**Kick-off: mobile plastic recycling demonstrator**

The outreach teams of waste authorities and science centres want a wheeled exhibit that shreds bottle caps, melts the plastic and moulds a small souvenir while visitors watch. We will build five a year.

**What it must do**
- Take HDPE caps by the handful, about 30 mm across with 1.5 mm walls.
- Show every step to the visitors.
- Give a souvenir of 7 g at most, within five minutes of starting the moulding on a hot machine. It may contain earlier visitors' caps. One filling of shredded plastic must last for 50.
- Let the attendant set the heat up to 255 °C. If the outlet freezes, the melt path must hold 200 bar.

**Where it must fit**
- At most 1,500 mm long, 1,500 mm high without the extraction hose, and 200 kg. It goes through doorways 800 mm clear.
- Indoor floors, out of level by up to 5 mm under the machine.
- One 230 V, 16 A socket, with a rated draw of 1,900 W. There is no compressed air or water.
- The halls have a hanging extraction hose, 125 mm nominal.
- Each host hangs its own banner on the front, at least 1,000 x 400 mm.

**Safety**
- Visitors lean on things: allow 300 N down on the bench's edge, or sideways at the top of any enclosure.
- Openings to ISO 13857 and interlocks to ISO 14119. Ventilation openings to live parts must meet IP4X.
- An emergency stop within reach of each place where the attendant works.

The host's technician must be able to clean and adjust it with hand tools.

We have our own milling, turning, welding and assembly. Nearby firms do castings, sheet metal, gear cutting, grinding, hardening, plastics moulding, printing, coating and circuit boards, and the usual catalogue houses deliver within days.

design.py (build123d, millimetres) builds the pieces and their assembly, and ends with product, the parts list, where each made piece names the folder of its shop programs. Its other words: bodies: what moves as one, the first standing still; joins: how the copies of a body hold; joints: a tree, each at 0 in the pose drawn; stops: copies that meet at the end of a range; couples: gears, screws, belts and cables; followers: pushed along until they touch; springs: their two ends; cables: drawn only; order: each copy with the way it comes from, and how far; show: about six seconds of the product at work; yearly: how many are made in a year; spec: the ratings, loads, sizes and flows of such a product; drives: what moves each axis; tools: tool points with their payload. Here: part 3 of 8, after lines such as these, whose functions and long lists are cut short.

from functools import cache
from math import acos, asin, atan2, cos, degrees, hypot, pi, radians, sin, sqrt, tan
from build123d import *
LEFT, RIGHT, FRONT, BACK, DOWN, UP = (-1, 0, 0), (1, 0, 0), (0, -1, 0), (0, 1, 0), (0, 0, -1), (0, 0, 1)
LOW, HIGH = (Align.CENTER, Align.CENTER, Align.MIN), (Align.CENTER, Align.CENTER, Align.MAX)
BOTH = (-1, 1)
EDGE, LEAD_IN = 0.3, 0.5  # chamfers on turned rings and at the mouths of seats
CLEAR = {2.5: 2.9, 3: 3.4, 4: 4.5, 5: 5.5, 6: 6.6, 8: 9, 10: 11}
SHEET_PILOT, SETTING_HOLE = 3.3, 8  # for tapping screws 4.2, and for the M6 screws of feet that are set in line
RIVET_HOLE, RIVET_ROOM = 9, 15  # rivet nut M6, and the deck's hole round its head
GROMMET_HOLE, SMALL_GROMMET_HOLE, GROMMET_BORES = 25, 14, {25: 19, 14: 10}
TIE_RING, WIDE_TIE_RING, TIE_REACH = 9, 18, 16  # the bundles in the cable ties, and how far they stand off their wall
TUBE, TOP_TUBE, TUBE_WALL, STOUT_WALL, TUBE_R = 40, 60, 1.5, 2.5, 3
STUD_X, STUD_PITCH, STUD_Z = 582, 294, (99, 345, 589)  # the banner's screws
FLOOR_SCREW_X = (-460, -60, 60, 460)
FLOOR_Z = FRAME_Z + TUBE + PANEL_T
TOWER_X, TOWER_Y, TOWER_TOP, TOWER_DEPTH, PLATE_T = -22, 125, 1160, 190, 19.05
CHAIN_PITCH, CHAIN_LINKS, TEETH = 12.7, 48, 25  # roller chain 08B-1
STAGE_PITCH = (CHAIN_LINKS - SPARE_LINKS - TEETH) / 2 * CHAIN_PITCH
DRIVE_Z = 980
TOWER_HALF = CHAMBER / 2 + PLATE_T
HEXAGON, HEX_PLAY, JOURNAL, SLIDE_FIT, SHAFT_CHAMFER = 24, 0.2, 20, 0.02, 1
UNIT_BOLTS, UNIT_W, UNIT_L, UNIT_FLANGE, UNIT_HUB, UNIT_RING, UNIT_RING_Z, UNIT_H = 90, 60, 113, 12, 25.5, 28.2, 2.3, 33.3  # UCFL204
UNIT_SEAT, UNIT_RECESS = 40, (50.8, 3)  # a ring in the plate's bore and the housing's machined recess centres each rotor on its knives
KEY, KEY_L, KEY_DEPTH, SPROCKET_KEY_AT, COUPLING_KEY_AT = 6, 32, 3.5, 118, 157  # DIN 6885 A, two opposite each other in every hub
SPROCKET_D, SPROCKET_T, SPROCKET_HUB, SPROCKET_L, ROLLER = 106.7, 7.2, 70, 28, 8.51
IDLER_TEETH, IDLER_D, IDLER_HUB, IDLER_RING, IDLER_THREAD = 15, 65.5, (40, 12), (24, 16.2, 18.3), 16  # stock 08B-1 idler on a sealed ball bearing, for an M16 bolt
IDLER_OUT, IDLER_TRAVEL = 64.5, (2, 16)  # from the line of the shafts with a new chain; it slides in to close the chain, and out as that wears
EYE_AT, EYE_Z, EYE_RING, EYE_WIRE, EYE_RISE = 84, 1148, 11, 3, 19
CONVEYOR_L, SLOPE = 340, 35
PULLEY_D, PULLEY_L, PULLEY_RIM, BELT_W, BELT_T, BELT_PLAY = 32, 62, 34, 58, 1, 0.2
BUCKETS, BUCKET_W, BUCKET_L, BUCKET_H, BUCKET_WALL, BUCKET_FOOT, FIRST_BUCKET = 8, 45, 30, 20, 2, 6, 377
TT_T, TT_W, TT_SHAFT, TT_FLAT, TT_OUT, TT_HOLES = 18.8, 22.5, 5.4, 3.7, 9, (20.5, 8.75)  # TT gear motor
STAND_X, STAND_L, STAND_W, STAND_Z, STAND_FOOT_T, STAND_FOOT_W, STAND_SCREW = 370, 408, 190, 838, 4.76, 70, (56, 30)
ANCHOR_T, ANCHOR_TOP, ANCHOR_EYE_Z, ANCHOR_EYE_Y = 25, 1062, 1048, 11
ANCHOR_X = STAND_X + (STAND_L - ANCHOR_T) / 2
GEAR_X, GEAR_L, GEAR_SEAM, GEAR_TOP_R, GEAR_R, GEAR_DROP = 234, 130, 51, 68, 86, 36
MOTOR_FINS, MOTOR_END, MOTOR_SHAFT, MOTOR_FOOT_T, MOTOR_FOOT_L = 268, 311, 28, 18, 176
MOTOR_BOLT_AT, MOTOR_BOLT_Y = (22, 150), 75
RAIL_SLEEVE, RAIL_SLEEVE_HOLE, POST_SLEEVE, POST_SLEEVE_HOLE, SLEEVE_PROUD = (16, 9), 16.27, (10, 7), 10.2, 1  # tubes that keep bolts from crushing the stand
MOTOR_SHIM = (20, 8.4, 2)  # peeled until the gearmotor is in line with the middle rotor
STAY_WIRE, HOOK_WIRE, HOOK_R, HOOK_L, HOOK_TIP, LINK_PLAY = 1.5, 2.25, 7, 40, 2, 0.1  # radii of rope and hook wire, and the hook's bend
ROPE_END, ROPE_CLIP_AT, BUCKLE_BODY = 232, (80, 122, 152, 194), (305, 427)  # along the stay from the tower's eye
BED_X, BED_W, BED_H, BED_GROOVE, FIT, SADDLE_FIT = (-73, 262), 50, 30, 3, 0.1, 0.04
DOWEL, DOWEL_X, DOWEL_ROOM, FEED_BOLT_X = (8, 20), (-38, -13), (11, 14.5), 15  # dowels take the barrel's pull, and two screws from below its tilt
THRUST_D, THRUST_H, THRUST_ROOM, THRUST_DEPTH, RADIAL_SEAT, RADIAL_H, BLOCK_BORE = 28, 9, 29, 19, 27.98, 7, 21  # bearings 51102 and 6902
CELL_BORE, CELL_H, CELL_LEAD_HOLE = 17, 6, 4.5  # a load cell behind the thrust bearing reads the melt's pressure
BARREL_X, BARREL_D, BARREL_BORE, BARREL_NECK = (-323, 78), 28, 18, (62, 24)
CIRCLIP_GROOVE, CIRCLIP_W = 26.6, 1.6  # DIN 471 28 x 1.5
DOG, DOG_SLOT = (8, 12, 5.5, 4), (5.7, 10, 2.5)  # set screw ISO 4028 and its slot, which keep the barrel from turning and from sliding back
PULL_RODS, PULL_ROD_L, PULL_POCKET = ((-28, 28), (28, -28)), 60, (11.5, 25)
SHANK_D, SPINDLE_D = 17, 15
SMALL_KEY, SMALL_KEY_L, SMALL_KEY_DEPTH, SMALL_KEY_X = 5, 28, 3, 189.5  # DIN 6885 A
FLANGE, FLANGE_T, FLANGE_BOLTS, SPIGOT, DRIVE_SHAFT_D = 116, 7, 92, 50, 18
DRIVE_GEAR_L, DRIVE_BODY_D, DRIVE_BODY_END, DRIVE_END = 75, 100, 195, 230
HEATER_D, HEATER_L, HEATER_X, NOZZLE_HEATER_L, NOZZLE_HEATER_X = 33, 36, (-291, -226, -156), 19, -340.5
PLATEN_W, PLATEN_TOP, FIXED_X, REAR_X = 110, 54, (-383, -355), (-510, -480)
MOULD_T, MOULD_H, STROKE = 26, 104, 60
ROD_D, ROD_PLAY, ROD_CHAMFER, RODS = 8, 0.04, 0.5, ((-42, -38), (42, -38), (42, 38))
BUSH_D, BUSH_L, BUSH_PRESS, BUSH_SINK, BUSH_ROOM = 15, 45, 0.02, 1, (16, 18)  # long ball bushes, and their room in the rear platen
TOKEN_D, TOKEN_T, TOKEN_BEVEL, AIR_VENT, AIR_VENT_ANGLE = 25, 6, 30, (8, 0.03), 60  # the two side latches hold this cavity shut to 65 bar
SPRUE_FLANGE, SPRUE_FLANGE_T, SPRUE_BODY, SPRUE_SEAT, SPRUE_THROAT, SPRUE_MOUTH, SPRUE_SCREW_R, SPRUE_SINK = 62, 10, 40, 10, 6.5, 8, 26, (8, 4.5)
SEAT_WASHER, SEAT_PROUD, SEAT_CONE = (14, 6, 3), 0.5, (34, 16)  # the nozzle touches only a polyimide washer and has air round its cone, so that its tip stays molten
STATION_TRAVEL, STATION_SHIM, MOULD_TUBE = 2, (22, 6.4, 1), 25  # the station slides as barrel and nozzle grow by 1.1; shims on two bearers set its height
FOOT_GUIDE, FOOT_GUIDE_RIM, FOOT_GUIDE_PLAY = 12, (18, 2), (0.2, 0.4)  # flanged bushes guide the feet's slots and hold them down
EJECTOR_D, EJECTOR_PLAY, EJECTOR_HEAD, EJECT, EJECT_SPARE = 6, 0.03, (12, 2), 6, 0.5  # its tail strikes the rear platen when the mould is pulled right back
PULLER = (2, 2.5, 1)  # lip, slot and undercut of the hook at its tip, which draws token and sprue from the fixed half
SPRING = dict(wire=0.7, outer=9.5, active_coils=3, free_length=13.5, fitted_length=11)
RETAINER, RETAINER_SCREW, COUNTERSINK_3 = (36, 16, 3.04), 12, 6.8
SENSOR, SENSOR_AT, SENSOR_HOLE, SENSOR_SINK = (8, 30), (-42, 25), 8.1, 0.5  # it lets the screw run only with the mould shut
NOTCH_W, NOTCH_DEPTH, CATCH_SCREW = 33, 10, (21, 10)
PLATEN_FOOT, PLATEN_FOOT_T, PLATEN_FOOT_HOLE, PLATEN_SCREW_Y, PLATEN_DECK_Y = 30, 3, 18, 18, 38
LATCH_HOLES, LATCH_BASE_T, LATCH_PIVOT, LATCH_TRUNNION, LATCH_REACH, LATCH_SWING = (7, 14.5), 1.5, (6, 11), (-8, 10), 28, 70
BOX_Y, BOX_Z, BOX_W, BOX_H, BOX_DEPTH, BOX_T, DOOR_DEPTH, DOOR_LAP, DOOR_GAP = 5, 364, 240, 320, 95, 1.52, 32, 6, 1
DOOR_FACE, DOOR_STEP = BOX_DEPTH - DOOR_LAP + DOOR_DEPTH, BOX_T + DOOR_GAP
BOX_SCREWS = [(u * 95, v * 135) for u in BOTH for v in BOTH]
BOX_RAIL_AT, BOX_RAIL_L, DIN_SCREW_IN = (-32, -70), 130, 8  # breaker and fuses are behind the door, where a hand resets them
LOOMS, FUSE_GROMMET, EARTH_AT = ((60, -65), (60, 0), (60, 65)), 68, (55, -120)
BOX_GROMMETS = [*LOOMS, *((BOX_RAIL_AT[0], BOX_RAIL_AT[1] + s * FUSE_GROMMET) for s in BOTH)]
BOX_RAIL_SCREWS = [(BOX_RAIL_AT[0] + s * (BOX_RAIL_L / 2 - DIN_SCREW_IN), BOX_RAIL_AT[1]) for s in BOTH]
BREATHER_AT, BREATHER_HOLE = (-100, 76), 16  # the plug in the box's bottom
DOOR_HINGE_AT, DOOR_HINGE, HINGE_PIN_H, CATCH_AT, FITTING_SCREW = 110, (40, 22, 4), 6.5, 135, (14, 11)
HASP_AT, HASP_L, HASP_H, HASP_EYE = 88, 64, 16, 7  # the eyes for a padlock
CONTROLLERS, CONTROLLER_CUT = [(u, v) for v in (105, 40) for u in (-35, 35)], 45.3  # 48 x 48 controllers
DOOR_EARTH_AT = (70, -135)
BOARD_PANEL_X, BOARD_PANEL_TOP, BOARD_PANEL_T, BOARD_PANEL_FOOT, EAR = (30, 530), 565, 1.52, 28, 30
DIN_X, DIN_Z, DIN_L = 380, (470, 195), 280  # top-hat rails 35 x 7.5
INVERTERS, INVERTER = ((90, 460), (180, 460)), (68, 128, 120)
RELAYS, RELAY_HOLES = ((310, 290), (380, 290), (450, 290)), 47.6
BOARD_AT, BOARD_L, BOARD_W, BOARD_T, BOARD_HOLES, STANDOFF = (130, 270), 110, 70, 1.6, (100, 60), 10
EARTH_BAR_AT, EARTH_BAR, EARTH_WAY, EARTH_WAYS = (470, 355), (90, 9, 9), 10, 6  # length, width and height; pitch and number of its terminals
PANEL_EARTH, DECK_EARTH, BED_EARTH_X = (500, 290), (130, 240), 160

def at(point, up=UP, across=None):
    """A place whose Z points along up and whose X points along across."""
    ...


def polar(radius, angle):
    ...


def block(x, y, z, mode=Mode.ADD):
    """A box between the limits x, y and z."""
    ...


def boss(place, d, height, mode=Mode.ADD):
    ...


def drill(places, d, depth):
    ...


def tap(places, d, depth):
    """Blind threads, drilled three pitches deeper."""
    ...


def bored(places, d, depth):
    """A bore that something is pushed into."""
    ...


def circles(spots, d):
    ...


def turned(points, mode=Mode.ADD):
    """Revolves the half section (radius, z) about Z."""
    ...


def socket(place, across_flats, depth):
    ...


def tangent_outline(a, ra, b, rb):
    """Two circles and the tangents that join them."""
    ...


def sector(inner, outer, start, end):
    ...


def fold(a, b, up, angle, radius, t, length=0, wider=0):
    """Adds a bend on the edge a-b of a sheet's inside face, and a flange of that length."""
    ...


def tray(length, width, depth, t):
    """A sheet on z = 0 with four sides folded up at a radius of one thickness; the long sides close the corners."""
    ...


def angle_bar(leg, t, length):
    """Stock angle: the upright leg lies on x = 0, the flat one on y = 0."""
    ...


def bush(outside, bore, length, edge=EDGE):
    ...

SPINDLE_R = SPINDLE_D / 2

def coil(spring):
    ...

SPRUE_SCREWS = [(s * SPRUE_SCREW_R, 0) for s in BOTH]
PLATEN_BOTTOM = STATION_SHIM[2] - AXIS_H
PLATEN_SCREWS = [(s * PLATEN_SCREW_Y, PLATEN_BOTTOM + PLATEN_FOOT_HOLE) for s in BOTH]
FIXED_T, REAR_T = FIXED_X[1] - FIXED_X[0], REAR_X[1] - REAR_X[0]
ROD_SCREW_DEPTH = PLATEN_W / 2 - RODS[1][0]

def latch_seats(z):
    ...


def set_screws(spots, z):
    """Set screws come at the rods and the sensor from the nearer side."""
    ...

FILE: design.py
REAR_SET_SCREWS, FIXED_SET_SCREWS = set_screws(RODS, (REAR_T - BUSH_ROOM[1]) / 2), set_screws((*RODS, SENSOR_AT), FIXED_T / 2)


def platen(t, foot_side, screws, sunk=0):
    block((-PLATEN_W / 2, PLATEN_W / 2), (PLATEN_BOTTOM, PLATEN_TOP), (0, t))
    bored([at((x, y, t * (foot_side < 0) - sunk), (0, 0, -foot_side)) for x, y in RODS], ROD_D, t)
    drill(screws, 5, ROD_SCREW_DEPTH)  # M5
    tap([at((x, y, t * (foot_side > 0)), (0, 0, foot_side)) for x, y in PLATEN_SCREWS], 6, 11)


def make_rear_platen():
    with BuildPart() as rear:
        platen(REAR_T, -1, REAR_SET_SCREWS, BUSH_ROOM[1])
        drill([(x, y, REAR_T) for x, y in RODS], *BUSH_ROOM)
        drill([(x, y, REAR_T) for x, y in PULL_RODS], CLEAR[5], REAR_T)  # a straight key reaches the pull screws
    return rear.part


def make_fixed_platen():
    with BuildPart() as fixed:
        platen(FIXED_T, 1, FIXED_SET_SCREWS)
        drill([(*SENSOR_AT, FIXED_T)], SENSOR_HOLE, FIXED_T)
        drill([(0, 0, FIXED_T)], SPRUE_BODY, FIXED_T)
        drill([at((0, 0, 0), DOWN)], SPRUE_FLANGE + 2 * FIT, SPRUE_FLANGE_T)
        for places, thread, sink in (([(x, y, FIXED_T) for x, y in SPRUE_SCREWS], 4, SPRUE_SINK), ([at((x, y, 0), DOWN) for x, y in PULL_RODS], 5, PULL_POCKET)):
            drill(places, CLEAR[thread], FIXED_T)
            drill(places, *sink)
        with Locations(*latch_seats(FIXED_T / 2)):
            Box(FIXED_T, NOTCH_W, 2 * NOTCH_DEPTH, mode=Mode.SUBTRACT)  # seats of the catches
        tap([seat * Pos(CATCH_SCREW[0], s * CATCH_SCREW[1], -NOTCH_DEPTH) for seat in latch_seats(0) for s in BOTH], 4, 8)
    return fixed.part


SEAT_RIM, SEAT_FLOOR = SPRUE_SEAT + SEAT_PROUD, SPRUE_SEAT + SEAT_WASHER[2]
NOZZLE_SEAT = [(SEAT_CONE[0], 0), (SEAT_CONE[1], SEAT_RIM), (SEAT_WASHER[0] + FIT + 2 * EDGE, SEAT_RIM), (SEAT_WASHER[0] + FIT, SEAT_RIM + EDGE),
               (SEAT_WASHER[0] + FIT, SEAT_FLOOR), (SPRUE_THROAT, SEAT_FLOOR)]  # diameters and depths


def make_sprue_bush():
    with BuildPart() as sprue:  # the fixed half of the mould
        r, body = SPRUE_FLANGE / 2, (SPRUE_BODY - 2 * SLIDE_FIT) / 2
        turned([(SPRUE_MOUTH / 2, 0), (r, 0), (r, SPRUE_FLANGE_T), (body, SPRUE_FLANGE_T), (body, FIXED_T - 1), (body - 1, FIXED_T),
                *((d / 2, FIXED_T - depth) for d, depth in NOZZLE_SEAT)])
        drill([(x, y, SPRUE_FLANGE_T) for x, y in SPRUE_SCREWS], 4, SPRUE_FLANGE_T)  # M4
    return sprue.part


LATCH_SCREWS = [Pos(u * LATCH_HOLES[0], v * LATCH_HOLES[1], 0) for u in BOTH for v in BOTH]
HEAD_ROOM, SPRING_ROOM = (EJECTOR_HEAD[0] + 0.5, EJECTOR_HEAD[1] + EJECT + EJECT_SPARE), (SPRING["outer"] + 0.5, EJECTOR_HEAD[1] + SPRING["fitted_length"])
RETAINER_SCREWS = [(s * RETAINER_SCREW, 0) for s in BOTH]


def make_mould_plate():
    with BuildPart() as mould:
        Box(PLATEN_W, MOULD_H, MOULD_T, align=LOW)
        bored([at((x, y, 0), DOWN) for x, y in RODS], BUSH_D - BUSH_PRESS, MOULD_T)
        with Locations((0, 0, MOULD_T)):  # the cavity: a token with a bevelled rim
            Cone(TOKEN_D / 2 - TOKEN_T * tan(radians(TOKEN_BEVEL)), TOKEN_D / 2, TOKEN_T, align=HIGH, mode=Mode.SUBTRACT)
        with Locations(Rot(0, 0, AIR_VENT_ANGLE)):  # air leaves here, and melt can't
            block((0, PLATEN_W), (-AIR_VENT[0] / 2, AIR_VENT[0] / 2), (MOULD_T - AIR_VENT[1], MOULD_T), Mode.SUBTRACT)
        for room in ((EJECTOR_D, MOULD_T), SPRING_ROOM, HEAD_ROOM):
            drill([at((0, 0, 0), DOWN)], *room)
        drill([(x, y, MOULD_T) for x, y in PULL_RODS], CLEAR[5], MOULD_T)  # for the pull screws' key
        tap([at((x, y, 0), DOWN) for x, y in RETAINER_SCREWS], 3, 9)
        tap([seat * spot for seat in latch_seats(MOULD_T / 2) for spot in LATCH_SCREWS], 4, 10)
    return mould.part


def make_ejector_pin():
    with BuildPart() as pin:  # z = 0 is the mould plate's back, and the tip lies in the cavity's floor
        r, (head, head_t), tail, tip = (EJECTOR_D - EJECTOR_PLAY) / 2, EJECTOR_HEAD, -RETAINER[2] - EJECT, MOULD_T - TOKEN_T
        turned([(0, tail), (r - EDGE, tail), (r, tail + EDGE), (r, 0), (head / 2, 0), (head / 2, head_t), (r, head_t), (r, tip), (0, tip)])
        lip, slot, undercut = PULLER
        block((-r, r), (0, r), (tip - lip, tip), Mode.SUBTRACT)
        block((-r, r), (-undercut, r), (tip - lip - slot, tip - lip), Mode.SUBTRACT)
    return pin.part


def make_ejector_spring():
    return coil(SPRING)


def make_ejector_retainer():
    with BuildPart() as retainer:  # it also stops the mould plate on the rear platen
        length, width, t = RETAINER
        with BuildSketch():
            RectangleRounded(length, width, 4)
            circles([(0, 0)], CLEAR[EJECTOR_D])
        extrude(amount=t)
        with Locations(*((x, y, t) for x, y in RETAINER_SCREWS)):
            CounterSinkHole(CLEAR[3] / 2, COUNTERSINK_3 / 2, counter_sink_angle=90)
    return retainer.part


ROD_L = FIXED_X[1] - REAR_X[0]


def make_guide_rod():
    with BuildPart() as rod:  # its play lets the mould plate still slide when warm
        Cylinder((ROD_D - ROD_PLAY) / 2, ROD_L, align=LOW)
        chamfer(rod.edges().filter_by(GeomType.CIRCLE), ROD_CHAMFER)
    return rod.part


def make_platen_foot():
    with BuildPart() as foot:
        angle_bar(PLATEN_FOOT, PLATEN_FOOT_T, PLATEN_W)
        with BuildSketch(Plane.XZ):
            with Locations(*((PLATEN_FOOT_HOLE, s * PLATEN_DECK_Y) for s in BOTH)):
                SlotOverall(FOOT_GUIDE + 2 * STATION_TRAVEL, FOOT_GUIDE + FOOT_GUIDE_PLAY[0])
        extrude(amount=-PLATEN_FOOT_T, mode=Mode.SUBTRACT)
        drill([at((PLATEN_FOOT_T, PLATEN_FOOT_HOLE, s * PLATEN_SCREW_Y), RIGHT) for s in BOTH], CLEAR[6], PLATEN_FOOT_T)
    return foot.part


FOOT_GUIDE_NECK = PLATEN_FOOT_T + FOOT_GUIDE_PLAY[1]
FOOT_GUIDE_H = FOOT_GUIDE_NECK + FOOT_GUIDE_RIM[1]


def make_foot_guide():
    with BuildPart() as guide:  # its wide bore lets it be set in line with the barrel before it is screwed down
        bore, neck, rim = SETTING_HOLE / 2, FOOT_GUIDE / 2, FOOT_GUIDE_RIM[0] / 2
        turned([(bore, 0), (neck - EDGE, 0), (neck, EDGE), (neck, FOOT_GUIDE_NECK), (rim, FOOT_GUIDE_NECK), (rim, FOOT_GUIDE_H - EDGE), (rim - EDGE, FOOT_GUIDE_H), (bore, FOOT_GUIDE_H)])
    return guide.part


# ======================================================================== Control box and panel; the box has X to the back, Y up, Z out to the right
DOOR_RIM = BOX_DEPTH - DOOR_LAP
HINGE_SEATS = [at((BOX_W / 2, s * DOOR_HINGE_AT, DOOR_RIM), RIGHT, UP) for s in BOTH]
CATCH_SEATS = [at((-BOX_W / 2, s * CATCH_AT, DOOR_RIM), LEFT, UP) for s in BOTH]
CATCH_HOLES = 5
HASP_SEAT = at((-BOX_W / 2, HASP_AT, DOOR_RIM), LEFT, UP)
BREATHER_SEAT = at((BREATHER_AT[0], -BOX_H / 2, BREATHER_AT[1]), FRONT)


def fitting_screws(side):
    """Screws of hinges, catches and hasp on the box (-1) or the door (1)."""
    spots = [(seat, s * spread) for seats, spread in ((HINGE_SEATS, FITTING_SCREW[1]), ([*CATCH_SEATS, HASP_SEAT], CATCH_HOLES)) for seat in seats for s in BOTH]
    return [seat * Pos(side * FITTING_SCREW[0], v, DOOR_STEP * (side > 0)) for seat, v in spots]


def make_box():
    with BuildPart() as box:
        tray(BOX_W, BOX_H, BOX_DEPTH, BOX_T)
        drill([(u, v, BOX_T) for u, v in BOX_SCREWS + BOX_RAIL_SCREWS + [EARTH_AT]], CLEAR[4], BOX_T)
        drill([(u, v, BOX_T) for u, v in BOX_GROMMETS], GROMMET_HOLE, BOX_T)
        drill(fitting_screws(-1), CLEAR[3], BOX_T)
        drill([BREATHER_SEAT], BREATHER_HOLE, BOX_T)
    return box.part


DOOR_IN_BOX = at((0, 0, DOOR_FACE), DOWN, LEFT)


def make_door():
    with BuildPart() as door:  # drawn face down, as it is folded
        tray(BOX_W + 2 * DOOR_STEP, BOX_H + 2 * DOOR_STEP, DOOR_DEPTH, BOX_T)
        with BuildSketch():
            with Locations(*((-u, v) for u, v in CONTROLLERS)):
                Rectangle(CONTROLLER_CUT, CONTROLLER_CUT)
        extrude(amount=BOX_T, mode=Mode.SUBTRACT)
        drill([(-DOOR_EARTH_AT[0], DOOR_EARTH_AT[1], BOX_T)], CLEAR[4], BOX_T)
        drill([DOOR_IN_BOX.inverse() * place for place in fitting_screws(1)], CLEAR[3], BOX_T)
    return door.part


PANEL_FIXINGS = [x for x in FLOOR_SCREW_X if x > 0]
DIN_SCREWS = [(DIN_X + s * (DIN_L / 2 - DIN_SCREW_IN), z) for z in DIN_Z for s in BOTH]
INVERTER_SCREWS = [(x, z + s * (INVERTER[1] / 2 + 7)) for x, z in INVERTERS for s in BOTH]
RELAY_SCREWS = [(x, z + s * RELAY_HOLES / 2) for x, z in RELAYS for s in BOTH]
EARTH_BAR_SCREWS = [(EARTH_BAR_AT[0] + s * (EARTH_BAR[0] / 2 - 6), EARTH_BAR_AT[1]) for s in BOTH]
BOARD_SCREWS = [(u * BOARD_HOLES[0] / 2, v * BOARD_HOLES[1] / 2) for u in BOTH for v in BOTH]


def make_electrical_panel():
    with BuildPart() as panel:
        t, (left, right) = BOARD_PANEL_T, BOARD_PANEL_X
        root = FLOOR_Z + 2 * t
        block(BOARD_PANEL_X, (root, BOARD_PANEL_TOP), (0, t))
        for x in PANEL_FIXINGS:
            block((x - EAR / 2, x + EAR / 2), (BOARD_PANEL_TOP, STUD_Z[2] + EAR / 4), (0, t))
        fold((right, root, 0), (left, root, 0), DOWN, 90, t, t, BOARD_PANEL_FOOT)
        drill([(x, STUD_Z[2], t) for x in PANEL_FIXINGS] + [(*PANEL_EARTH, t)], CLEAR[4], t)
        drill([at((x, FLOOR_Z + t, -TUBE / 2), BACK) for x in PANEL_FIXINGS], CLEAR[4], t)
        drill([(x, z, t) for x, z in DIN_SCREWS + INVERTER_SCREWS + RELAY_SCREWS + EARTH_BAR_SCREWS], SHEET_PILOT, t)
        drill([(BOARD_AT[0] + u, BOARD_AT[1] + v, t) for u, v in BOARD_SCREWS], 4.2, t)  # clinch standoffs M3
    return panel.part


def make_control_board():
    with BuildPart() as board:
        with BuildSketch():
            Rectangle(BOARD_L, BOARD_W)
            circles(BOARD_SCREWS, 3.2)
        extrude(amount=BOARD_T)
    return board.part


# ======================================================================== Standard fasteners
CAP_HEAD = {3: (5.5, 2.5), 4: (7, 3), 5: (8.5, 4), 6: (10, 5), 8: (13, 6), 10: (16, 8)}  # ISO 4762: head, key
BUTTON_HEAD = {4: (7.6, 2.2, 2.5), 5: (9.5, 2.75, 3)}  # ISO 7380: head, height, key
PAN_HEAD = {2.5: (5, 2.1), 2.9: (5.5, 2.4), 3: (5.6, 2.4), 4.2: (8, 3.5)}
HEXAGONS = {3: (5.5, 2, 2.4, 4), 4: (7, 2.8, 3.2, 5), 6: (10, 4, 5.2, 7), 8: (13, 5.3, 6.8, 9.2), 10: (16, 6.4, 8.4, 11.4), 16: (24, 10)}  # ISO 4017 and 10511: flats, head, nut, and nut with its insert


def prism(across_flats, z0, z1):
    with BuildSketch(Plane.XY.offset(z0)) as hexagon:
        RegularPolygon(across_flats / 2, 6, major_radius=False)
    extrude(hexagon.sketch, z1 - z0)


def shank(d, length):
    return [(0, -length), (0.4 * d, -length), (d / 2, 0.1 * d - length), (d / 2, 0)]


def make_cap_screw(d, length):
    with BuildPart() as screw:
        head, key = CAP_HEAD[d]
        turned([*shank(d, length), (head / 2, 0), (head / 2, 0.9 * d), (head / 2 - 0.1 * d, d), (0, d)])
        socket(Pos(0, 0, d), key, 0.6 * d)
    return screw.part


def make_button_screw(d, length):
    with BuildPart() as screw:
        head, height, key = BUTTON_HEAD[d]
        with BuildSketch(Plane.XZ):
            with BuildLine():
                Polyline((0.65 * key, height), (0, height), *shank(d, length), (head / 2, 0), (head / 2, 0.4))
                RadiusArc((head / 2, 0.4), (0.65 * key, height), -0.6 * head)
            make_face()
        revolve(axis=Axis.Z)
        socket(Pos(0, 0, height), key, 0.65 * height)
    return screw.part


def make_countersunk_screw(d, length):
    with BuildPart() as screw:
        turned([*shank(d, length)[:3], (d / 2, -0.62 * d), (1.12 * d, 0), (0, 0)])
        socket(Pos(0, 0, 0), 0.625 * d, 0.4 * d)
    return screw.part


def make_pan_screw(d, length, point=0.8):
    """With a point it is a tapping screw."""
    with BuildPart() as screw:
        head, height = PAN_HEAD[d]
        tip = [(0, -length), (0.1 * d, -length), (d / 2, point * d - length), (d / 2, 0)] if point else shank(d, length)
        turned([*tip, (head / 2, 0), (head / 2, 0.55 * height), (0.33 * head, height), (0, height)])
        with Locations((0, 0, height)):
            Box(0.55 * head, 0.12 * head, 0.5 * height, align=HIGH, mode=Mode.SUBTRACT)
            Box(0.12 * head, 0.55 * head, 0.5 * height, align=HIGH, mode=Mode.SUBTRACT)
    return screw.part


def make_hex_bolt(d, length):
    with BuildPart() as bolt:
        turned([*shank(d, length), (0, 0)])
        prism(HEXAGONS[d][0], 0, HEXAGONS[d][1])
    return bolt.part


def make_set_screw(d, length):
    with BuildPart() as screw:
        turned([*shank(d, length), (0, 0)])
        socket(Pos(0, 0, 0), d / 2, min(0.65 * d, length / 2))
    return screw.part


def make_dog_screw():
    with BuildPart() as screw:
        d, length, dog, dog_l = DOG
        turned([(0, -length), (dog / 2, -length), (dog / 2, dog_l - length), (d / 2, dog_l - length), (d / 2, 0), (0, 0)])
        socket(Pos(0, 0, 0), d / 2, d / 2)
    return screw.part


def make_stud(d, length):
    with BuildPart() as stud:
        turned([*shank(d, length), (0, 0)])
    return stud.part


def make_dowel():
    with BuildPart() as dowel:
        Cylinder(DOWEL[0] / 2, DOWEL[1], align=LOW)
        chamfer(dowel.edges().filter_by(GeomType.CIRCLE), 0.1 * DOWEL[0])
    return dowel.part


def make_lock_nut(d):
    with BuildPart() as nut:
        flats, _, body, height = HEXAGONS[d]
        prism(flats, 0, body)
        turned([(0, body), (0.47 * flats, body), (0.47 * flats, height - 0.1 * d), (0.4 * flats, height), (0, height)])
        Hole(d / 2)
    return nut.part


def make_washer(outside, bore, t):
    return bush(outside, bore, t, 0)


RIVET_NUT = (13, 1.5, 11.2, 6.5)  # head and its height, depth below the head when set, thread


def make_rivet_nut():
    with BuildPart() as nut:  # as set: its neck has folded to a collar under the tube's wall
        (head, high, deep, thread), r, collar = RIVET_NUT, RIVET_HOLE / 2, 0.675 * RIVET_HOLE
        turned([(3.6, high), (head / 2, high), (head / 2, 0), (r, 0), (r, -STOUT_WALL), (collar, -STOUT_WALL), (collar, -STOUT_WALL - 1.6), (r, -STOUT_WALL - 1.6),
                (r, -deep), (3, -deep), (3, thread - deep), (3.6, thread - deep)])
    return nut.part


LOCK_WASHER, LUG_T, LUG_END = (8, 4.3, 0.5), 0.8, (8.5, 0, 11)


def make_earth_lug():
    with BuildPart() as lug:
        extrude(tangent_outline((0, 0), 4, LUG_END[:2], 2.3), LUG_T)
        boss(Pos(LUG_END[0], 0, 0), 4.4, LUG_END[2])
        drill([(0, 0, LUG_T)], 4.3, LUG_T)
    return lug.part


def make_cable_tie(ring):
    with BuildPart() as tie:  # its mount sticks to a wall toward +X
        block((TIE_REACH - 2, TIE_REACH), (-10, 10), (-10, 10))
        block((ring / 2, TIE_REACH), (-3, 3), (-3, 3))
        Cylinder(ring / 2 + 1, 3.6)
        Hole(ring / 2)
    return tie.part


def make_rivet(d, grip):
    with BuildPart() as rivet:  # as set
        head, high = 0.875 * d, 0.6 * d
        with BuildSketch(Plane.XZ):
            with BuildLine():
                dome = (head ** 2 + high ** 2) / (2 * high)
                RadiusArc((0, high), (head, 0), dome)
                Polyline((head, 0), (d / 2, 0), (d / 2, -grip), (head, -grip))
                RadiusArc((head, -grip), (0, -grip - high), dome)
                Line((0, -grip - high), (0, high))
            make_face()
        revolve(axis=Axis.Z)
    return rivet.part


def make_standoff():
    return bush(4.2, 3, STANDOFF, 0)


HAMMER = (5.8, 10, 3.1, 1.3)  # hammer nut for slot 6: width, length, thickness, neck


def make_hammer_nut():
    with BuildPart() as nut:
        Box(*HAMMER[:3], align=HIGH)
        chamfer(nut.edges().filter_by(Axis.X).group_by(Axis.Z)[0], 1)
        Cylinder(HAMMER[0] / 2 - 0.1, HAMMER[3], align=LOW)
        Hole(4 / 2)
    return nut.part


def make_key(width, length):
    with BuildPart() as key:
        with BuildSketch():
            SlotOverall(length, width)
        extrude(amount=width)
    return key.part


def make_circlip():
    with BuildPart() as ring:
        with BuildSketch():
            with Locations((0, 0.7)):
                Circle(CIRCLIP_GROOVE / 2 + 2.5)
            with Locations(*((s * 4.1, -CIRCLIP_GROOVE / 2 - 1.9) for s in BOTH)):
                RectangleRounded(4.2, 5, 1.5)
                Circle(1, mode=Mode.SUBTRACT)
            Circle(CIRCLIP_GROOVE / 2, mode=Mode.SUBTRACT)
            Rectangle(4.2, BARREL_D, align=(Align.CENTER, Align.MAX), mode=Mode.SUBTRACT)
        extrude(amount=1.5)
    return ring.part


def make_grease_nipple():
    with BuildPart() as nipple:
        turned([*shank(6, 5.5), (3, 3), (2, 5), (2, 6.5), (3.25, 8), (2.2, 10.5), (0, 10.5)])
        prism(7, 0, 3)
    return nipple.part


def make_eye_bolt(length):
    with BuildPart() as eye:
        turned([*shank(6, length), (7, 0), (7, 3), (3.5, 6.5), (0, 6.5)])
        with Locations(at((0, 0, EYE_RISE), BACK)):
            Torus(EYE_RING, EYE_WIRE)
    return eye.part


def make_grommet(sheet, d=GROMMET_HOLE):
    with BuildPart() as grommet:
        hole, bore, rim = d / 2, GROMMET_BORES[d] / 2, d / 2 + 3
        turned([(bore, -2), (hole, -2), (hole + 1.2, 0), (hole, 0), (hole, sheet), (rim, sheet), (rim - 1, sheet + 2), (bore, sheet + 2)])
    return grommet.part


# ======================================================================== Bearings, chain and couplings
BALL_BEARINGS = {6800: (10, 12.9, 19, 5), 6902: (15, 19.2, 28, 7)}  # bore, over the inner ring, outside, width


def make_inner_ring(number):
    bore, ring, _, width = BALL_BEARINGS[number]
    return bush(ring, bore, width, 0)


def make_outer_ring(number):
    with BuildPart() as outer:
        _, ring, outside, width = BALL_BEARINGS[number]
        seal, race = ring / 2 + 0.1, outside / 2 - 0.2 * (outside - ring)
        turned([(seal, 0.3), (race, 0.3), (race, 0), (outside / 2, 0), (outside / 2, width), (race, width), (race, width - 0.3), (seal, width - 0.3)])
    return outer.part


THRUST_WASHER = 2.6


def make_thrust_washer(bore):
    return bush(THRUST_D, bore, THRUST_WASHER)


def make_thrust_balls():
    with BuildPart() as cage:
        ball = THRUST_H / 2 - THRUST_WASHER
        Cylinder(THRUST_D / 2 - 0.5, 1.5)
        Hole(SPINDLE_D / 2 + 0.25)
        with PolarLocations((THRUST_D + SPINDLE_D) / 4, 12):
            Sphere(ball)
    return cage.part


def make_load_cell():
    return bush(THRUST_D, CELL_BORE, CELL_H)


GRUB_AT = UNIT_H - 4.3
GRUBS = [at((*polar(JOURNAL / 2, a), GRUB_AT), (*polar(1, a), 0), UP) for a in (0, 120)]


def make_unit_housing():
    with BuildPart() as housing:
        for s in BOTH:
            extrude(tangent_outline((0, 0), UNIT_W / 2, (s * UNIT_BOLTS / 2, 0), (UNIT_L - UNIT_BOLTS) / 2), UNIT_FLANGE, dir=UP)
        turned([(0, UNIT_FLANGE), (UNIT_W / 2 - 0.5, UNIT_FLANGE), (UNIT_W / 2 - 1.5, UNIT_HUB - 1.5), (UNIT_W / 2 - 3, UNIT_HUB), (0, UNIT_HUB)])
        drill([(0, 0, UNIT_HUB)], UNIT_RING + 0.2, UNIT_HUB)
        drill([(0, 0, UNIT_HUB)], 44, 3)  # the insert's seal lies back from the face
        drill([at((0, 0, 0), DOWN)], *UNIT_RECESS)
        drill([(s * UNIT_BOLTS / 2, 0, UNIT_FLANGE) for s in BOTH], 12, UNIT_FLANGE)
        boss(at((0, UNIT_W / 2 - 2, 18), BACK), 6, 10)  # grease nipple
    return housing.part


def make_unit_ring():
    with BuildPart() as ring:
        turned([(JOURNAL / 2, UNIT_RING_Z), (UNIT_RING / 2, UNIT_RING_Z), (UNIT_RING / 2, UNIT_H), (JOURNAL / 2, UNIT_H)])
        drill([grub * Pos(0, 0, 6) for grub in GRUBS], 6, 8)  # M6
    return ring.part


PITCH_R, IDLER_R = (CHAIN_PITCH / 2 / sin(pi / teeth) for teeth in (TEETH, IDLER_TEETH))
KEY_TOP, SPROCKET_SCREW_AT = JOURNAL / 2 - KEY_DEPTH + KEY, SPROCKET_L / 2


def tooth_gaps(teeth, pitch_r, tip_r):
    """The rollers' seats round a chain wheel; the first lies on +X."""
    seat = 0.51 * ROLLER
    with BuildSketch(mode=Mode.PRIVATE) as gap:
        with BuildLine():
            flank = [Vector(pitch_r, 0) + Vector(polar(seat, a)) for a in (115, 180, 245)]
            ThreePointArc(*flank)
            Polyline(flank[2], (tip_r + 0.5, -seat - 1.9), (tip_r + 0.5, seat + 1.9), flank[0])
        make_face()
    with BuildSketch() as gaps:
        with PolarLocations(0, teeth):
            add(gap.sketch)
    extrude(gaps.sketch, SPROCKET_T / 2, both=True, mode=Mode.SUBTRACT)


def make_sprocket():
    with BuildPart() as sprocket:
        r, t, hub, end = SPROCKET_D / 2, SPROCKET_T / 2, SPROCKET_HUB / 2, SPROCKET_L - SPROCKET_T / 2
        turned([(JOURNAL / 2, -t), (r, -t), (r, t), (hub, t), (hub, end - 1), (hub - 1, end), (JOURNAL / 2, end)])
        tooth_gaps(TEETH, PITCH_R, r)
        block((-KEY_TOP - 0.3, KEY_TOP + 0.3), (-KEY / 2, KEY / 2), (-t, end), Mode.SUBTRACT)
        drill([at((hub, 0, SPROCKET_SCREW_AT), RIGHT)], 6, hub - KEY_TOP)  # M6
    return sprocket.part


def make_idler():
    with BuildPart() as idler:
        Cylinder(IDLER_D / 2, SPROCKET_T)
        Cylinder(IDLER_HUB[0] / 2, IDLER_HUB[1])  # the bearing's outer ring and seals
        Hole(IDLER_RING[0] / 2 + 0.1)
        tooth_gaps(IDLER_TEETH, IDLER_R, IDLER_D / 2)
    return idler.part


def make_idler_ring():
    return bush(*IDLER_RING)


def round_two_wheels(s, centres, radius, turn):
    """Place and heading at the length s along a loop round two equal wheels, clockwise from the top of the first; turn is the length of one wrap."""
    half, s = divmod(s % (2 * (centres + turn)), centres + turn)
    angle = 180 * max(s - centres, 0) / turn
    point = Vector(min(s, centres), 0) + Vector(polar(radius, 90 - angle))
    return (Vector(centres, 0) - point, 180 - angle) if half else (point, -angle)


CHAIN_H, CHAIN_INSIDE, CHAIN_INNER, CHAIN_OUTER, CHAIN_PIN = 11.8, 7.75, 11.3, 14.5, (4.45, 17)


IDLER_AT = Vector(STAGE_PITCH / 2, -IDLER_OUT)  # from the upper sprocket, with X toward the lower one
IDLER_SPAN = sqrt(IDLER_AT.length ** 2 - (PITCH_R - IDLER_R) ** 2)
IDLER_BEND = degrees(atan2(IDLER_OUT, IDLER_AT.X) - atan2(PITCH_R - IDLER_R, IDLER_SPAN))


def chain_pins():
    """Clockwise: down the straight strand, round the lower sprocket, over the idler and round the upper sprocket."""
    runs = [(STAGE_PITCH, (STAGE_PITCH, 0), PITCH_R, TEETH, 180 - IDLER_BEND), (IDLER_SPAN, IDLER_AT, IDLER_R, IDLER_TEETH, 2 * IDLER_BEND),
            (IDLER_SPAN, (0, 0), PITCH_R, TEETH, 180 - IDLER_BEND)]  # a free span, then the wheel that it runs onto and the wrap there
    lengths = [span + wrap / 360 * teeth * CHAIN_PITCH for span, _, _, teeth, wrap in runs]
    pins, step, start, angle = [], sum(lengths) / CHAIN_LINKS, 0, 90
    for (span, centre, radius, _, wrap), length in zip(runs, lengths):
        for s in (k * step - start - span for k in range(CHAIN_LINKS) if start <= k * step < start + length):
            pins.append(Vector(centre) + Vector(polar(radius, angle - wrap * max(s, 0) / (length - span))) + Vector(polar(min(s, 0), angle - 90)))
        start, angle = start + length, angle - wrap
    return pins


def make_chain():
    pins = chain_pins()
    links = [Location((p + q) / 2, degrees(atan2(q.Y - p.Y, q.X - p.X))) for p, q in zip(pins, pins[1:] + pins[:1])]
    with BuildSketch() as plate:
        SlotCenterToCenter(CHAIN_PITCH, CHAIN_H)
        with Locations(*((0, s * (CHAIN_PITCH / 2 + 4.7)) for s in BOTH)):
            Circle(CHAIN_PITCH / 2, mode=Mode.SUBTRACT)
    with BuildPart() as chain:
        with Locations(*pins):
            Cylinder(CHAIN_PIN[0] / 2, CHAIN_PIN[1])
            Cylinder(ROLLER / 2, CHAIN_INSIDE)
        for first, inside, outside in ((0, CHAIN_INSIDE, CHAIN_INNER), (1, CHAIN_INNER + 0.2, CHAIN_OUTER)):
            with BuildSketch(*(Plane.XY.offset(z) for z in (inside / 2, -outside / 2))):
                with Locations(*links[first::2]):
                    add(plate.sketch)
            extrude(amount=(outside - inside) / 2)
    return chain.part


JAWS, JAW_ANGLE, JAW_PLAY = 3, 40, 2
KEYS = {SPINDLE_D: (SMALL_KEY, SPINDLE_R - SMALL_KEY_DEPTH + SMALL_KEY), 18: (6, 11.5), 20: (KEY, KEY_TOP), 28: (8, 17)}  # DIN 6885 on each shaft: width, and its top from the axis


def hub_screw(size):
    """Where the set screw stands from the coupling's middle."""
    return (size["gap"] + size["length"] + size["rim"]) / 2

def make_coupling_hub(size, bore, keyways=1):
    with BuildPart() as hub:  # the coupling's middle is z = 0, and the hub lies toward +Z
        r, flange, face = size["hub"] / 2, size["flange"] / 2, size["gap"] / 2
        (key, top), rim, end = KEYS[bore], face + size["rim"], face + size["length"]
        turned([(bore / 2, face), (flange, face), (flange, rim), (r, rim), (r, end - 1), (r - 1, end), (bore / 2, end)])
        for k in range(JAWS):
            middle = 360 / JAWS * (k + 0.5)
            extrude(Pos(0, 0, face) * sector(size["jaw_bore"] / 2, flange, middle - JAW_ANGLE / 2, middle + JAW_ANGLE / 2), size["gap"] - JAW_PLAY, dir=DOWN)
        with PolarLocations(0, keyways):
            block((0, top + 0.3), (-key / 2, key / 2), (face, end), Mode.SUBTRACT)
        drill([at((r, 0, hub_screw(size)), RIGHT)], 6, r - top)  # M6
    return hub.part


def make_spider(size):
    with BuildPart() as spider:
        core, half, leg = size["jaw_bore"] / 2 - 0.5, size["gap"] / 2, 180 / JAWS - JAW_ANGLE
        Cylinder(core, 2 * half)
        for k in range(2 * JAWS):
            middle = 180 / JAWS * (k + 0.5)
            extrude(sector(core - 1, size["flange"] / 2 - 0.5, middle - leg / 2, middle + leg / 2), half, both=True)
        Hole(core - 5)
    return spider.part


# ======================================================================== Gearmotors; X to the back, Y up, Z from the shaft toward the fan
SHAFT_IN, FINS, FIN, FIN_ROOT, FIN_BAND, FOOT_HALF, FOOT_BLEND = 30, 56, 3, 76, 18, GEAR_R + 0.5, 5
FOOT_Y = STAND_Z + MOTOR_SHIM[2] - DRIVE_Z
SIGHT_GLASS, BREATHER_Z, DRAIN = (-61, 69), 71, (-112, 69)
TERMINAL_BOX = (GEAR_R + 34, 84, 200)  # out to the back, its side and its middle


def make_shredder_gearmotor():
    with BuildPart() as case:
        extrude(tangent_outline((0, 0), GEAR_TOP_R, (0, -GEAR_DROP), GEAR_R), GEAR_L, dir=UP)
        fillet(case.edges().group_by(Axis.Z)[0], 32)
        fillet(case.edges().group_by(Axis.Z)[-1], 12)
        with BuildSketch(Plane.XY.offset(GEAR_SEAM)):  # the joint of the cover
            add(tangent_outline((0, 0), GEAR_TOP_R + 1, (0, -GEAR_DROP), GEAR_R + 1))
            add(tangent_outline((0, 0), GEAR_TOP_R - 1, (0, -GEAR_DROP), GEAR_R - 1), mode=Mode.SUBTRACT)
        extrude(amount=1, mode=Mode.SUBTRACT)
        with BuildSketch(Plane((0, 0, 0), UP, LEFT)) as foot:  # the foot sweeps out of the case
            with BuildLine():
                top, pad = -GEAR_DROP, FOOT_Y + MOTOR_FOOT_T
                Polyline((GEAR_SEAM + 2, top), (GEAR_L - 12, top))
                RadiusArc((GEAR_L - 12, top), (GEAR_L + 8, pad), -90)
                Polyline((GEAR_L + 8, pad), (MOTOR_FOOT_L, pad), (MOTOR_FOOT_L, FOOT_Y), (0, FOOT_Y), (0, pad), (36, pad))
                RadiusArc((36, pad), (GEAR_SEAM + 2, top), -110)
            make_face()
            fillet(foot.vertices().group_by(Axis.Y)[1], FOOT_BLEND)
        extrude(amount=FOOT_HALF, both=True)
        block((-MOTOR_BOLT_Y + 20, MOTOR_BOLT_Y - 20), (FOOT_Y, FOOT_Y + 14), (0, MOTOR_FOOT_L), Mode.SUBTRACT)
        drill([at((s * MOTOR_BOLT_Y, FOOT_Y + MOTOR_FOOT_T, z), BACK) for s in BOTH for z in MOTOR_BOLT_AT], CLEAR[8], MOTOR_FOOT_T)
        with BuildSketch(Plane((0, -GEAR_DROP, GEAR_L))):
            Circle(FIN_ROOT)
            with PolarLocations(GEAR_R - 7.5, FINS):
                Rectangle(13, FIN)
            with PolarLocations(GEAR_R - 7.5, 4, 45):
                Rectangle(13, FIN_BAND)  # smooth ribs over the tie bolts
        extrude(amount=MOTOR_FINS - GEAR_L)
        cowl = MOTOR_END - MOTOR_FINS
        with BuildPart(Plane((0, -GEAR_DROP, MOTOR_FINS))) as fan:
            Cylinder(GEAR_R + 2, cowl, align=LOW)
            fillet(fan.edges().group_by(Axis.Z)[-1], 14)
            with Locations((0, 0, cowl)):
                with GridLocations(44, 12, 2, 8):
                    Box(38, 6, 3, align=HIGH, mode=Mode.SUBTRACT)  # air inlets
        out, side, middle = TERMINAL_BOX
        block((FIN_ROOT - 8, out), (-GEAR_DROP - side / 2, -GEAR_DROP + side / 2), (middle - side / 2, middle + side / 2))
        boss(at((out - 16, -GEAR_DROP - side / 2, middle), FRONT), 20, 16)  # cable gland
        boss(at((0, 0, 0), DOWN), 56, 2)
        drill([(0, 0, SHAFT_IN)], MOTOR_SHAFT + 0.1, SHAFT_IN + 2)
    return case.part


def make_sight_glass():
    with BuildPart() as glass:
        turned([(0, 0), (12, 0), (12, 3), (11, 4), (7.5, 4), (7.5, 2.5), (0, 2.5)])
    return glass.part


def make_breather():
    with BuildPart() as cap:
        turned([(0, 0), (7, 0), (7, 3), (13, 3), (13, 9), (12, 10), (0, 10)])
    return cap.part


def make_drain_plug():
    with BuildPart() as plug:
        Cylinder(7, 3, align=LOW)
        socket(Pos(0, 0, 3), 6, 2.5)
    return plug.part


def make_motor_shaft(d, length):
    """The output shaft with its key, which lies toward +X."""
    with BuildPart() as shaft:
        turned([(0, -length), (d / 2 - 1, -length), (d / 2, 1 - length), (d / 2, SHAFT_IN - 0.5), (0, SHAFT_IN - 0.5)])
        with BuildSketch(Plane((0, 0, 15 - length), UP, RIGHT)):
            SlotOverall(26, KEYS[d][0])
        extrude(amount=KEYS[d][1])
    return shaft.part


DRIVE_BOX = (72, (60, 100), (131, 195))  # terminal box: width, heights, ends
RATING_PLATE, GEAR_PLATE, GEAR_PLATES_AT, NAME_PLATE_T = ((136, 188), (100, 177)), (32, 16), (38, 9), 0.5  # the motor's plate: its angles and ends; the gearbox's two: size and place
COWL_SCREW_AT, COWL_SCREWS = 207, 3
DRIVE_SEAMS, SEAM, SHIELD_SCREW = (67, 187), 0.8, (142, 191)  # the joints of gear case and end shield; angle and place of the screw in the shield


def make_screw_gearmotor():
    with BuildPart() as case:
        with BuildSketch():
            Rectangle(FLANGE, FLANGE)
            Rectangle(FLANGE + 34, FLANGE + 34, rotation=45, mode=Mode.INTERSECT)
            with GridLocations(FLANGE_BOLTS, FLANGE_BOLTS, 2, 2):
                Circle(CLEAR[8] / 2, mode=Mode.SUBTRACT)
        extrude(amount=FLANGE_T)
        with BuildSketch(Plane.XY.offset(FLANGE_T)) as octagon:
            RegularPolygon(FLANGE / 2 - 2, 8, major_radius=False, rotation=22.5)
            fillet(octagon.vertices(), 14)
        extrude(amount=DRIVE_GEAR_L - FLANGE_T)
        fillet(case.edges().group_by(Axis.Z)[-1], 4)
        boss(Pos(0, 0, DRIVE_GEAR_L), DRIVE_BODY_D, DRIVE_BODY_END - DRIVE_GEAR_L)
        with BuildSketch(Plane.XY.offset(DRIVE_SEAMS[0])):
            Circle(FLANGE)
            add(offset(octagon.sketch_local, -SEAM, mode=Mode.PRIVATE), mode=Mode.SUBTRACT)
        with BuildSketch(Plane.XY.offset(DRIVE_SEAMS[1])):
            Circle(FLANGE)
            Circle(DRIVE_BODY_D / 2 - SEAM, mode=Mode.SUBTRACT)
        extrude(amount=SEAM, mode=Mode.SUBTRACT)
        boss(Pos(0, 0, DRIVE_BODY_END), FLANGE, DRIVE_END - DRIVE_BODY_END)
        fillet(case.edges().group_by(Axis.Z)[-1], 9)
        with Locations((0, 0, DRIVE_END)):
            with GridLocations(32, 10, 2, 6):
                Box(27, 5, 3, align=HIGH, mode=Mode.SUBTRACT)  # air inlets
        for k in range(COWL_SCREWS):
            head = Rot(0, 0, 360 / COWL_SCREWS * k) * at((1 - FLANGE / 2, 0, COWL_SCREW_AT), LEFT)
            boss(head, 7, 3)
            socket(head * Pos(0, 0, 3), 2.5, 1.5)
        head = Rot(0, 0, SHIELD_SCREW[0]) * at((DRIVE_BODY_D / 2 - 1, 0, SHIELD_SCREW[1]), RIGHT)
        boss(head, 5.5, 3)
        socket(head * Pos(0, 0, 3), 2.5, 1.5)
        width, (low, high), ends = DRIVE_BOX
        boss(at((0, DRIVE_BODY_D / 2 - 6, sum(ends) / 2), BACK), 34, low - DRIVE_BODY_D / 2 + 6)
        with BuildPart(Plane((0, low, sum(ends) / 2), RIGHT, BACK)) as terminals:
            Box(width - 4, ends[1] - ends[0] - 4, high - low, align=LOW)
            fillet(terminals.edges().filter_by(Axis.Y) + terminals.edges().group_by(Axis.Y)[-1], 6)
            with BuildSketch(Plane((0, low, sum(ends) / 2), RIGHT, BACK)):
                RectangleRounded(width, ends[1] - ends[0], 7)
            extrude(amount=6)
        boss(at((0, (low + high) / 2, ends[0] + 2), DOWN), 14, 8)  # cable gland
        boss(at((0, 0, 0), DOWN), SPIGOT, 6)
        drill([(0, 0, SHAFT_IN)], DRIVE_SHAFT_D + 0.1, SHAFT_IN + 6)
    return case.part


def make_rating_plate():
    with BuildPart() as plate:
        angles, (start, end) = RATING_PLATE
        extrude(Pos(0, 0, start) * sector(DRIVE_BODY_D / 2, DRIVE_BODY_D / 2 + NAME_PLATE_T, *angles), end - start, dir=UP)
    return plate.part


def make_gear_plate():
    with BuildPart() as plate:
        with BuildSketch():
            RectangleRounded(*GEAR_PLATE, 2)
        extrude(amount=NAME_PLATE_T)
    return plate.part


TT_BOX, TT_MOTOR = (-11.3, 26.3), 26  # the gearbox's ends from its shaft, and the motor behind it


def make_tt_gearbox():
    with BuildPart() as box:  # the face on the cheek is z = 0
        block(TT_BOX, (-TT_W / 2, TT_W / 2), (0, TT_T))
        fillet(box.edges().filter_by(Axis.Z).group_by(Axis.X)[0], 5)
        fillet(box.edges().filter_by(Axis.Z).group_by(Axis.X)[-1], 1.5)
        block((TT_BOX[0] - 5.7, TT_BOX[0]), (-2.7, 2.7), (TT_T / 2 - 1.5, TT_T / 2 + 1.5))  # lug
        boss(at((0, 0, 0), DOWN), 9, 0.4)
        boss(Pos(11, 0, TT_T), 4, 2)  # its locating peg looks away from the cheek
        drill([(TT_HOLES[0], s * TT_HOLES[1], TT_T) for s in BOTH], 3.1, TT_T)
        drill([(0, 0, TT_T)], TT_SHAFT + 0.2, TT_T + 1)
    return box.part


def make_tt_motor():
    with BuildPart() as motor:
        with BuildSketch(Plane((TT_BOX[1], 0, TT_T / 2), BACK, RIGHT)):
            Circle(10.1)
            Rectangle(21, 15.1, mode=Mode.INTERSECT)
        extrude(amount=TT_MOTOR - 2)
        boss(at((TT_BOX[1], 0, TT_T / 2), RIGHT), 10, TT_MOTOR)
    return motor.part


def make_tt_shaft():
    with BuildPart() as shaft:
        boss(Pos(0, 0, -TT_OUT), TT_SHAFT, TT_T + 2 * TT_OUT)
        for z in ((-TT_OUT, 0.5), (TT_T - 0.5, TT_T + TT_OUT)):
            for s in BOTH:
                block((-TT_SHAFT, TT_SHAFT), (s * TT_FLAT / 2, s * TT_SHAFT), z, Mode.SUBTRACT)
    return shaft.part


BELT_R = PULLEY_D / 2 + BELT_T


def bucket_place(k):
    """The belt is measured from the top of the tail pulley."""
    length = 2 * (CONVEYOR_L + pi * BELT_R)
    point, heading = round_two_wheels(FIRST_BUCKET + k * length / BUCKETS, CONVEYOR_L, BELT_R, pi * BELT_R)
    c, s = polar(1, heading)
    return at((CONVEYOR_L - point.X, point.Y, 0), (s, c, 0), (-c, s, 0))


def make_belt():
    with BuildPart() as belt:  # drawn as fitted, stretched by 2.4 %, which is all its tension
        with BuildSketch():
            with Locations((CONVEYOR_L / 2, 0)):
                SlotCenterToCenter(CONVEYOR_L, 2 * BELT_R)
                SlotCenterToCenter(CONVEYOR_L, PULLEY_D, mode=Mode.SUBTRACT)
        extrude(amount=BELT_W / 2, both=True)
        with Locations(*(bucket_place(k) for k in range(BUCKETS))):
            Box(BUCKET_FOOT, BUCKET_W, BELT_T / 2, align=HIGH)  # it lies flat under each bucket's foot
    return belt.part


# ======================================================================== Stays; X runs from the tower's eye to the anchor's, Z up
TOWER_EYE = Vector(TOWER_X + TOWER_HALF + EYE_RISE, EYE_AT, EYE_Z)
ANCHOR_FACE = ANCHOR_X - ANCHOR_T / 2 - SLEEVE_PROUD
ANCHOR_EYE = Vector(ANCHOR_FACE - EYE_RISE, ANCHOR_EYE_Y, ANCHOR_EYE_Z)
PULL = Vector(ANCHOR_EYE.X - TOWER_EYE.X, 0, ANCHOR_EYE.Z - TOWER_EYE.Z).normalized() * EYE_RING  # from an eye's middle to where the hook bears
STAY = ANCHOR_EYE - TOWER_EYE - 2 * PULL
STAY_L = STAY.length + 2 * EYE_RING
IN_EYE = EYE_RING - EYE_WIRE - HOOK_WIRE - LINK_PLAY  # a hook's wire from the middle of its eye
IN_HOOK = HOOK_WIRE + STAY_WIRE + LINK_PLAY
HOOKS_AT = (IN_EYE, ROPE_END - IN_HOOK)
BUCKLE_EYE = HOOKS_AT[1] + HOOK_L + IN_EYE


def round_wire(path, radius):
    with BuildSketch(Plane(path @ 0, z_dir=path % 0)) as section:
        Circle(radius)
    sweep(section.sketch, path)


def make_hook():
    with BuildPart() as hook:  # open toward -Y
        with BuildLine() as path:
            near, far = HOOK_R, HOOK_L - HOOK_R
            Line((near + HOOK_TIP, -HOOK_R), (near, -HOOK_R))
            ThreePointArc((near, -HOOK_R), (0, 0), (near, HOOK_R))
            Line((near, HOOK_R), (far, HOOK_R))
            ThreePointArc((far, HOOK_R), (HOOK_L, 0), (far, -HOOK_R))
            Line((far, -HOOK_R), (far - HOOK_TIP, -HOOK_R))
        round_wire(path.wire(), HOOK_WIRE)
    return hook.part


def make_rope():
    """A wire rope with a loop at each end, closed by four clips."""
    (first, *_, last), start, loop, strand = ROPE_CLIP_AT, HOOKS_AT[0] + HOOK_L - IN_HOOK, 6.5, STAY_WIRE + 0.2
    with BuildPart() as rope:
        for end, clip, way in ((start, first, 1), (ROPE_END, last, -1)):
            with BuildLine() as path:
                middle, neck = (first + last) / 2, clip - 5 * way
                back = [(middle, 0, strand), (neck, 0, strand), (end + 2 * loop * way, 0, loop), (end + loop * way, 0, loop)]
                FilletPolyline(*back, radius=8)
                ThreePointArc(back[-1], (end, 0, 0), (back[-1][0], 0, -loop))
                FilletPolyline(*((x, y, -z) for x, y, z in reversed(back)), radius=8)
            round_wire(path.wire(), STAY_WIRE)
        for x in ROPE_CLIP_AT:
            with Locations((x, 0, 0)):
                Box(9, 18, 8)
                with Locations(*((0, s * 4.7, -7) for s in BOTH)):
                    Cylinder(2, 22, align=LOW)
                    with Locations((0, 0, 11)):
                        Cylinder(3.6, 3.2, align=LOW)
                with Locations(at((0, 0, -7), BACK)):
                    Cylinder(2.2, 13.4)
    return rope.part


def make_turnbuckle():
    with BuildPart() as buckle:  # its hook is open toward -Y
        (near, far), tip = BUCKLE_BODY, STAY_L - IN_EYE
        with Locations(at((BUCKLE_EYE, 0, 0), BACK)):
            Torus(EYE_RING, EYE_WIRE)
        with BuildSketch(Plane.XZ):
            with Locations(((near + far) / 2, 0)):
                RectangleRounded(far - near, 18, 7)
                RectangleRounded(far - near - 26, 9, 3, mode=Mode.SUBTRACT)
        extrude(amount=4.5, both=True)
        boss(at((BUCKLE_EYE + EYE_RING, 0, 0), RIGHT), 5.5, near + 40 - BUCKLE_EYE - EYE_RING)
        with BuildSketch(Plane.YZ.offset(near - 3), Plane.YZ.offset(far)):
            RegularPolygon(HEXAGONS[6][0] / 2, 6, major_radius=False)  # lock nuts
        extrude(amount=3)
        with BuildLine() as path:
            bend = tip - HOOK_R
            FilletPolyline((far - 40, 0), (bend - 20, 0), (bend - 8, HOOK_R), (bend, HOOK_R), radius=6)
            ThreePointArc((bend, HOOK_R), (tip, 0), (bend, -HOOK_R))
            Line((bend, -HOOK_R), (bend - HOOK_TIP, -HOOK_R))
        round_wire(path.wire(), HOOK_WIRE)
    return buckle.part


# ======================================================================== Heaters, latches and the mould's bushes
LUG, LUG_DROP = 4.5, HEATER_D / 2 + 3.5
BAND_SCREW = at((-LUG, -LUG_DROP, 0), LEFT)


def band(bore, outside, length):
    """A slit band; a screw draws its two lugs together below the barrel."""
    Cylinder(outside / 2, length)
    block((-LUG, LUG), (-LUG_DROP - 3.5, 0), (-max(0.3 * length, 3), max(0.3 * length, 3)))
    Hole(bore / 2)
    block((-1, 1), (-outside, 0), (-length, length), Mode.SUBTRACT)
    drill([BAND_SCREW], CLEAR[3], LUG)
    drill([BAND_SCREW], 3, 2 * LUG)  # M3


LEAD_ANGLE, HEATER_LEAD, PROBE_LEAD = 215, (HEATER_D / 2 + 6, 10), BARREL_D / 2 + 9


def lead_exit(radius, z=0):
    return at((*polar(radius, LEAD_ANGLE), z), (*polar(1, LEAD_ANGLE), 0), UP)


def make_band_heater():
    with BuildPart() as heater:
        band(BARREL_D - SLIDE_FIT, HEATER_D, HEATER_L)
        boss(lead_exit(HEATER_D / 2 - 1, HEATER_LEAD[1]), 7, HEATER_LEAD[0] - HEATER_D / 2 + 1)
    return heater.part


NOZZLE_TERMINALS = ((-HEATER_D / 2 - 13, -HEATER_D / 2 + 2.4), (-1, 23))


def make_nozzle_heater():
    with BuildPart() as heater:
        band(BARREL_D, HEATER_D, NOZZLE_HEATER_L)
        x, y = NOZZLE_TERMINALS
        block(x, y, (-NOZZLE_HEATER_L / 2, NOZZLE_HEATER_L / 2))  # the terminals' cover and its two screws
        for v in (y[0] + 5, y[1] - 5):
            drill([at((x[0], v, -4), LEFT)], 7.5, 3)
            boss(at((x[0] + 3, v, -4), LEFT), 6, 2.5)
    return heater.part
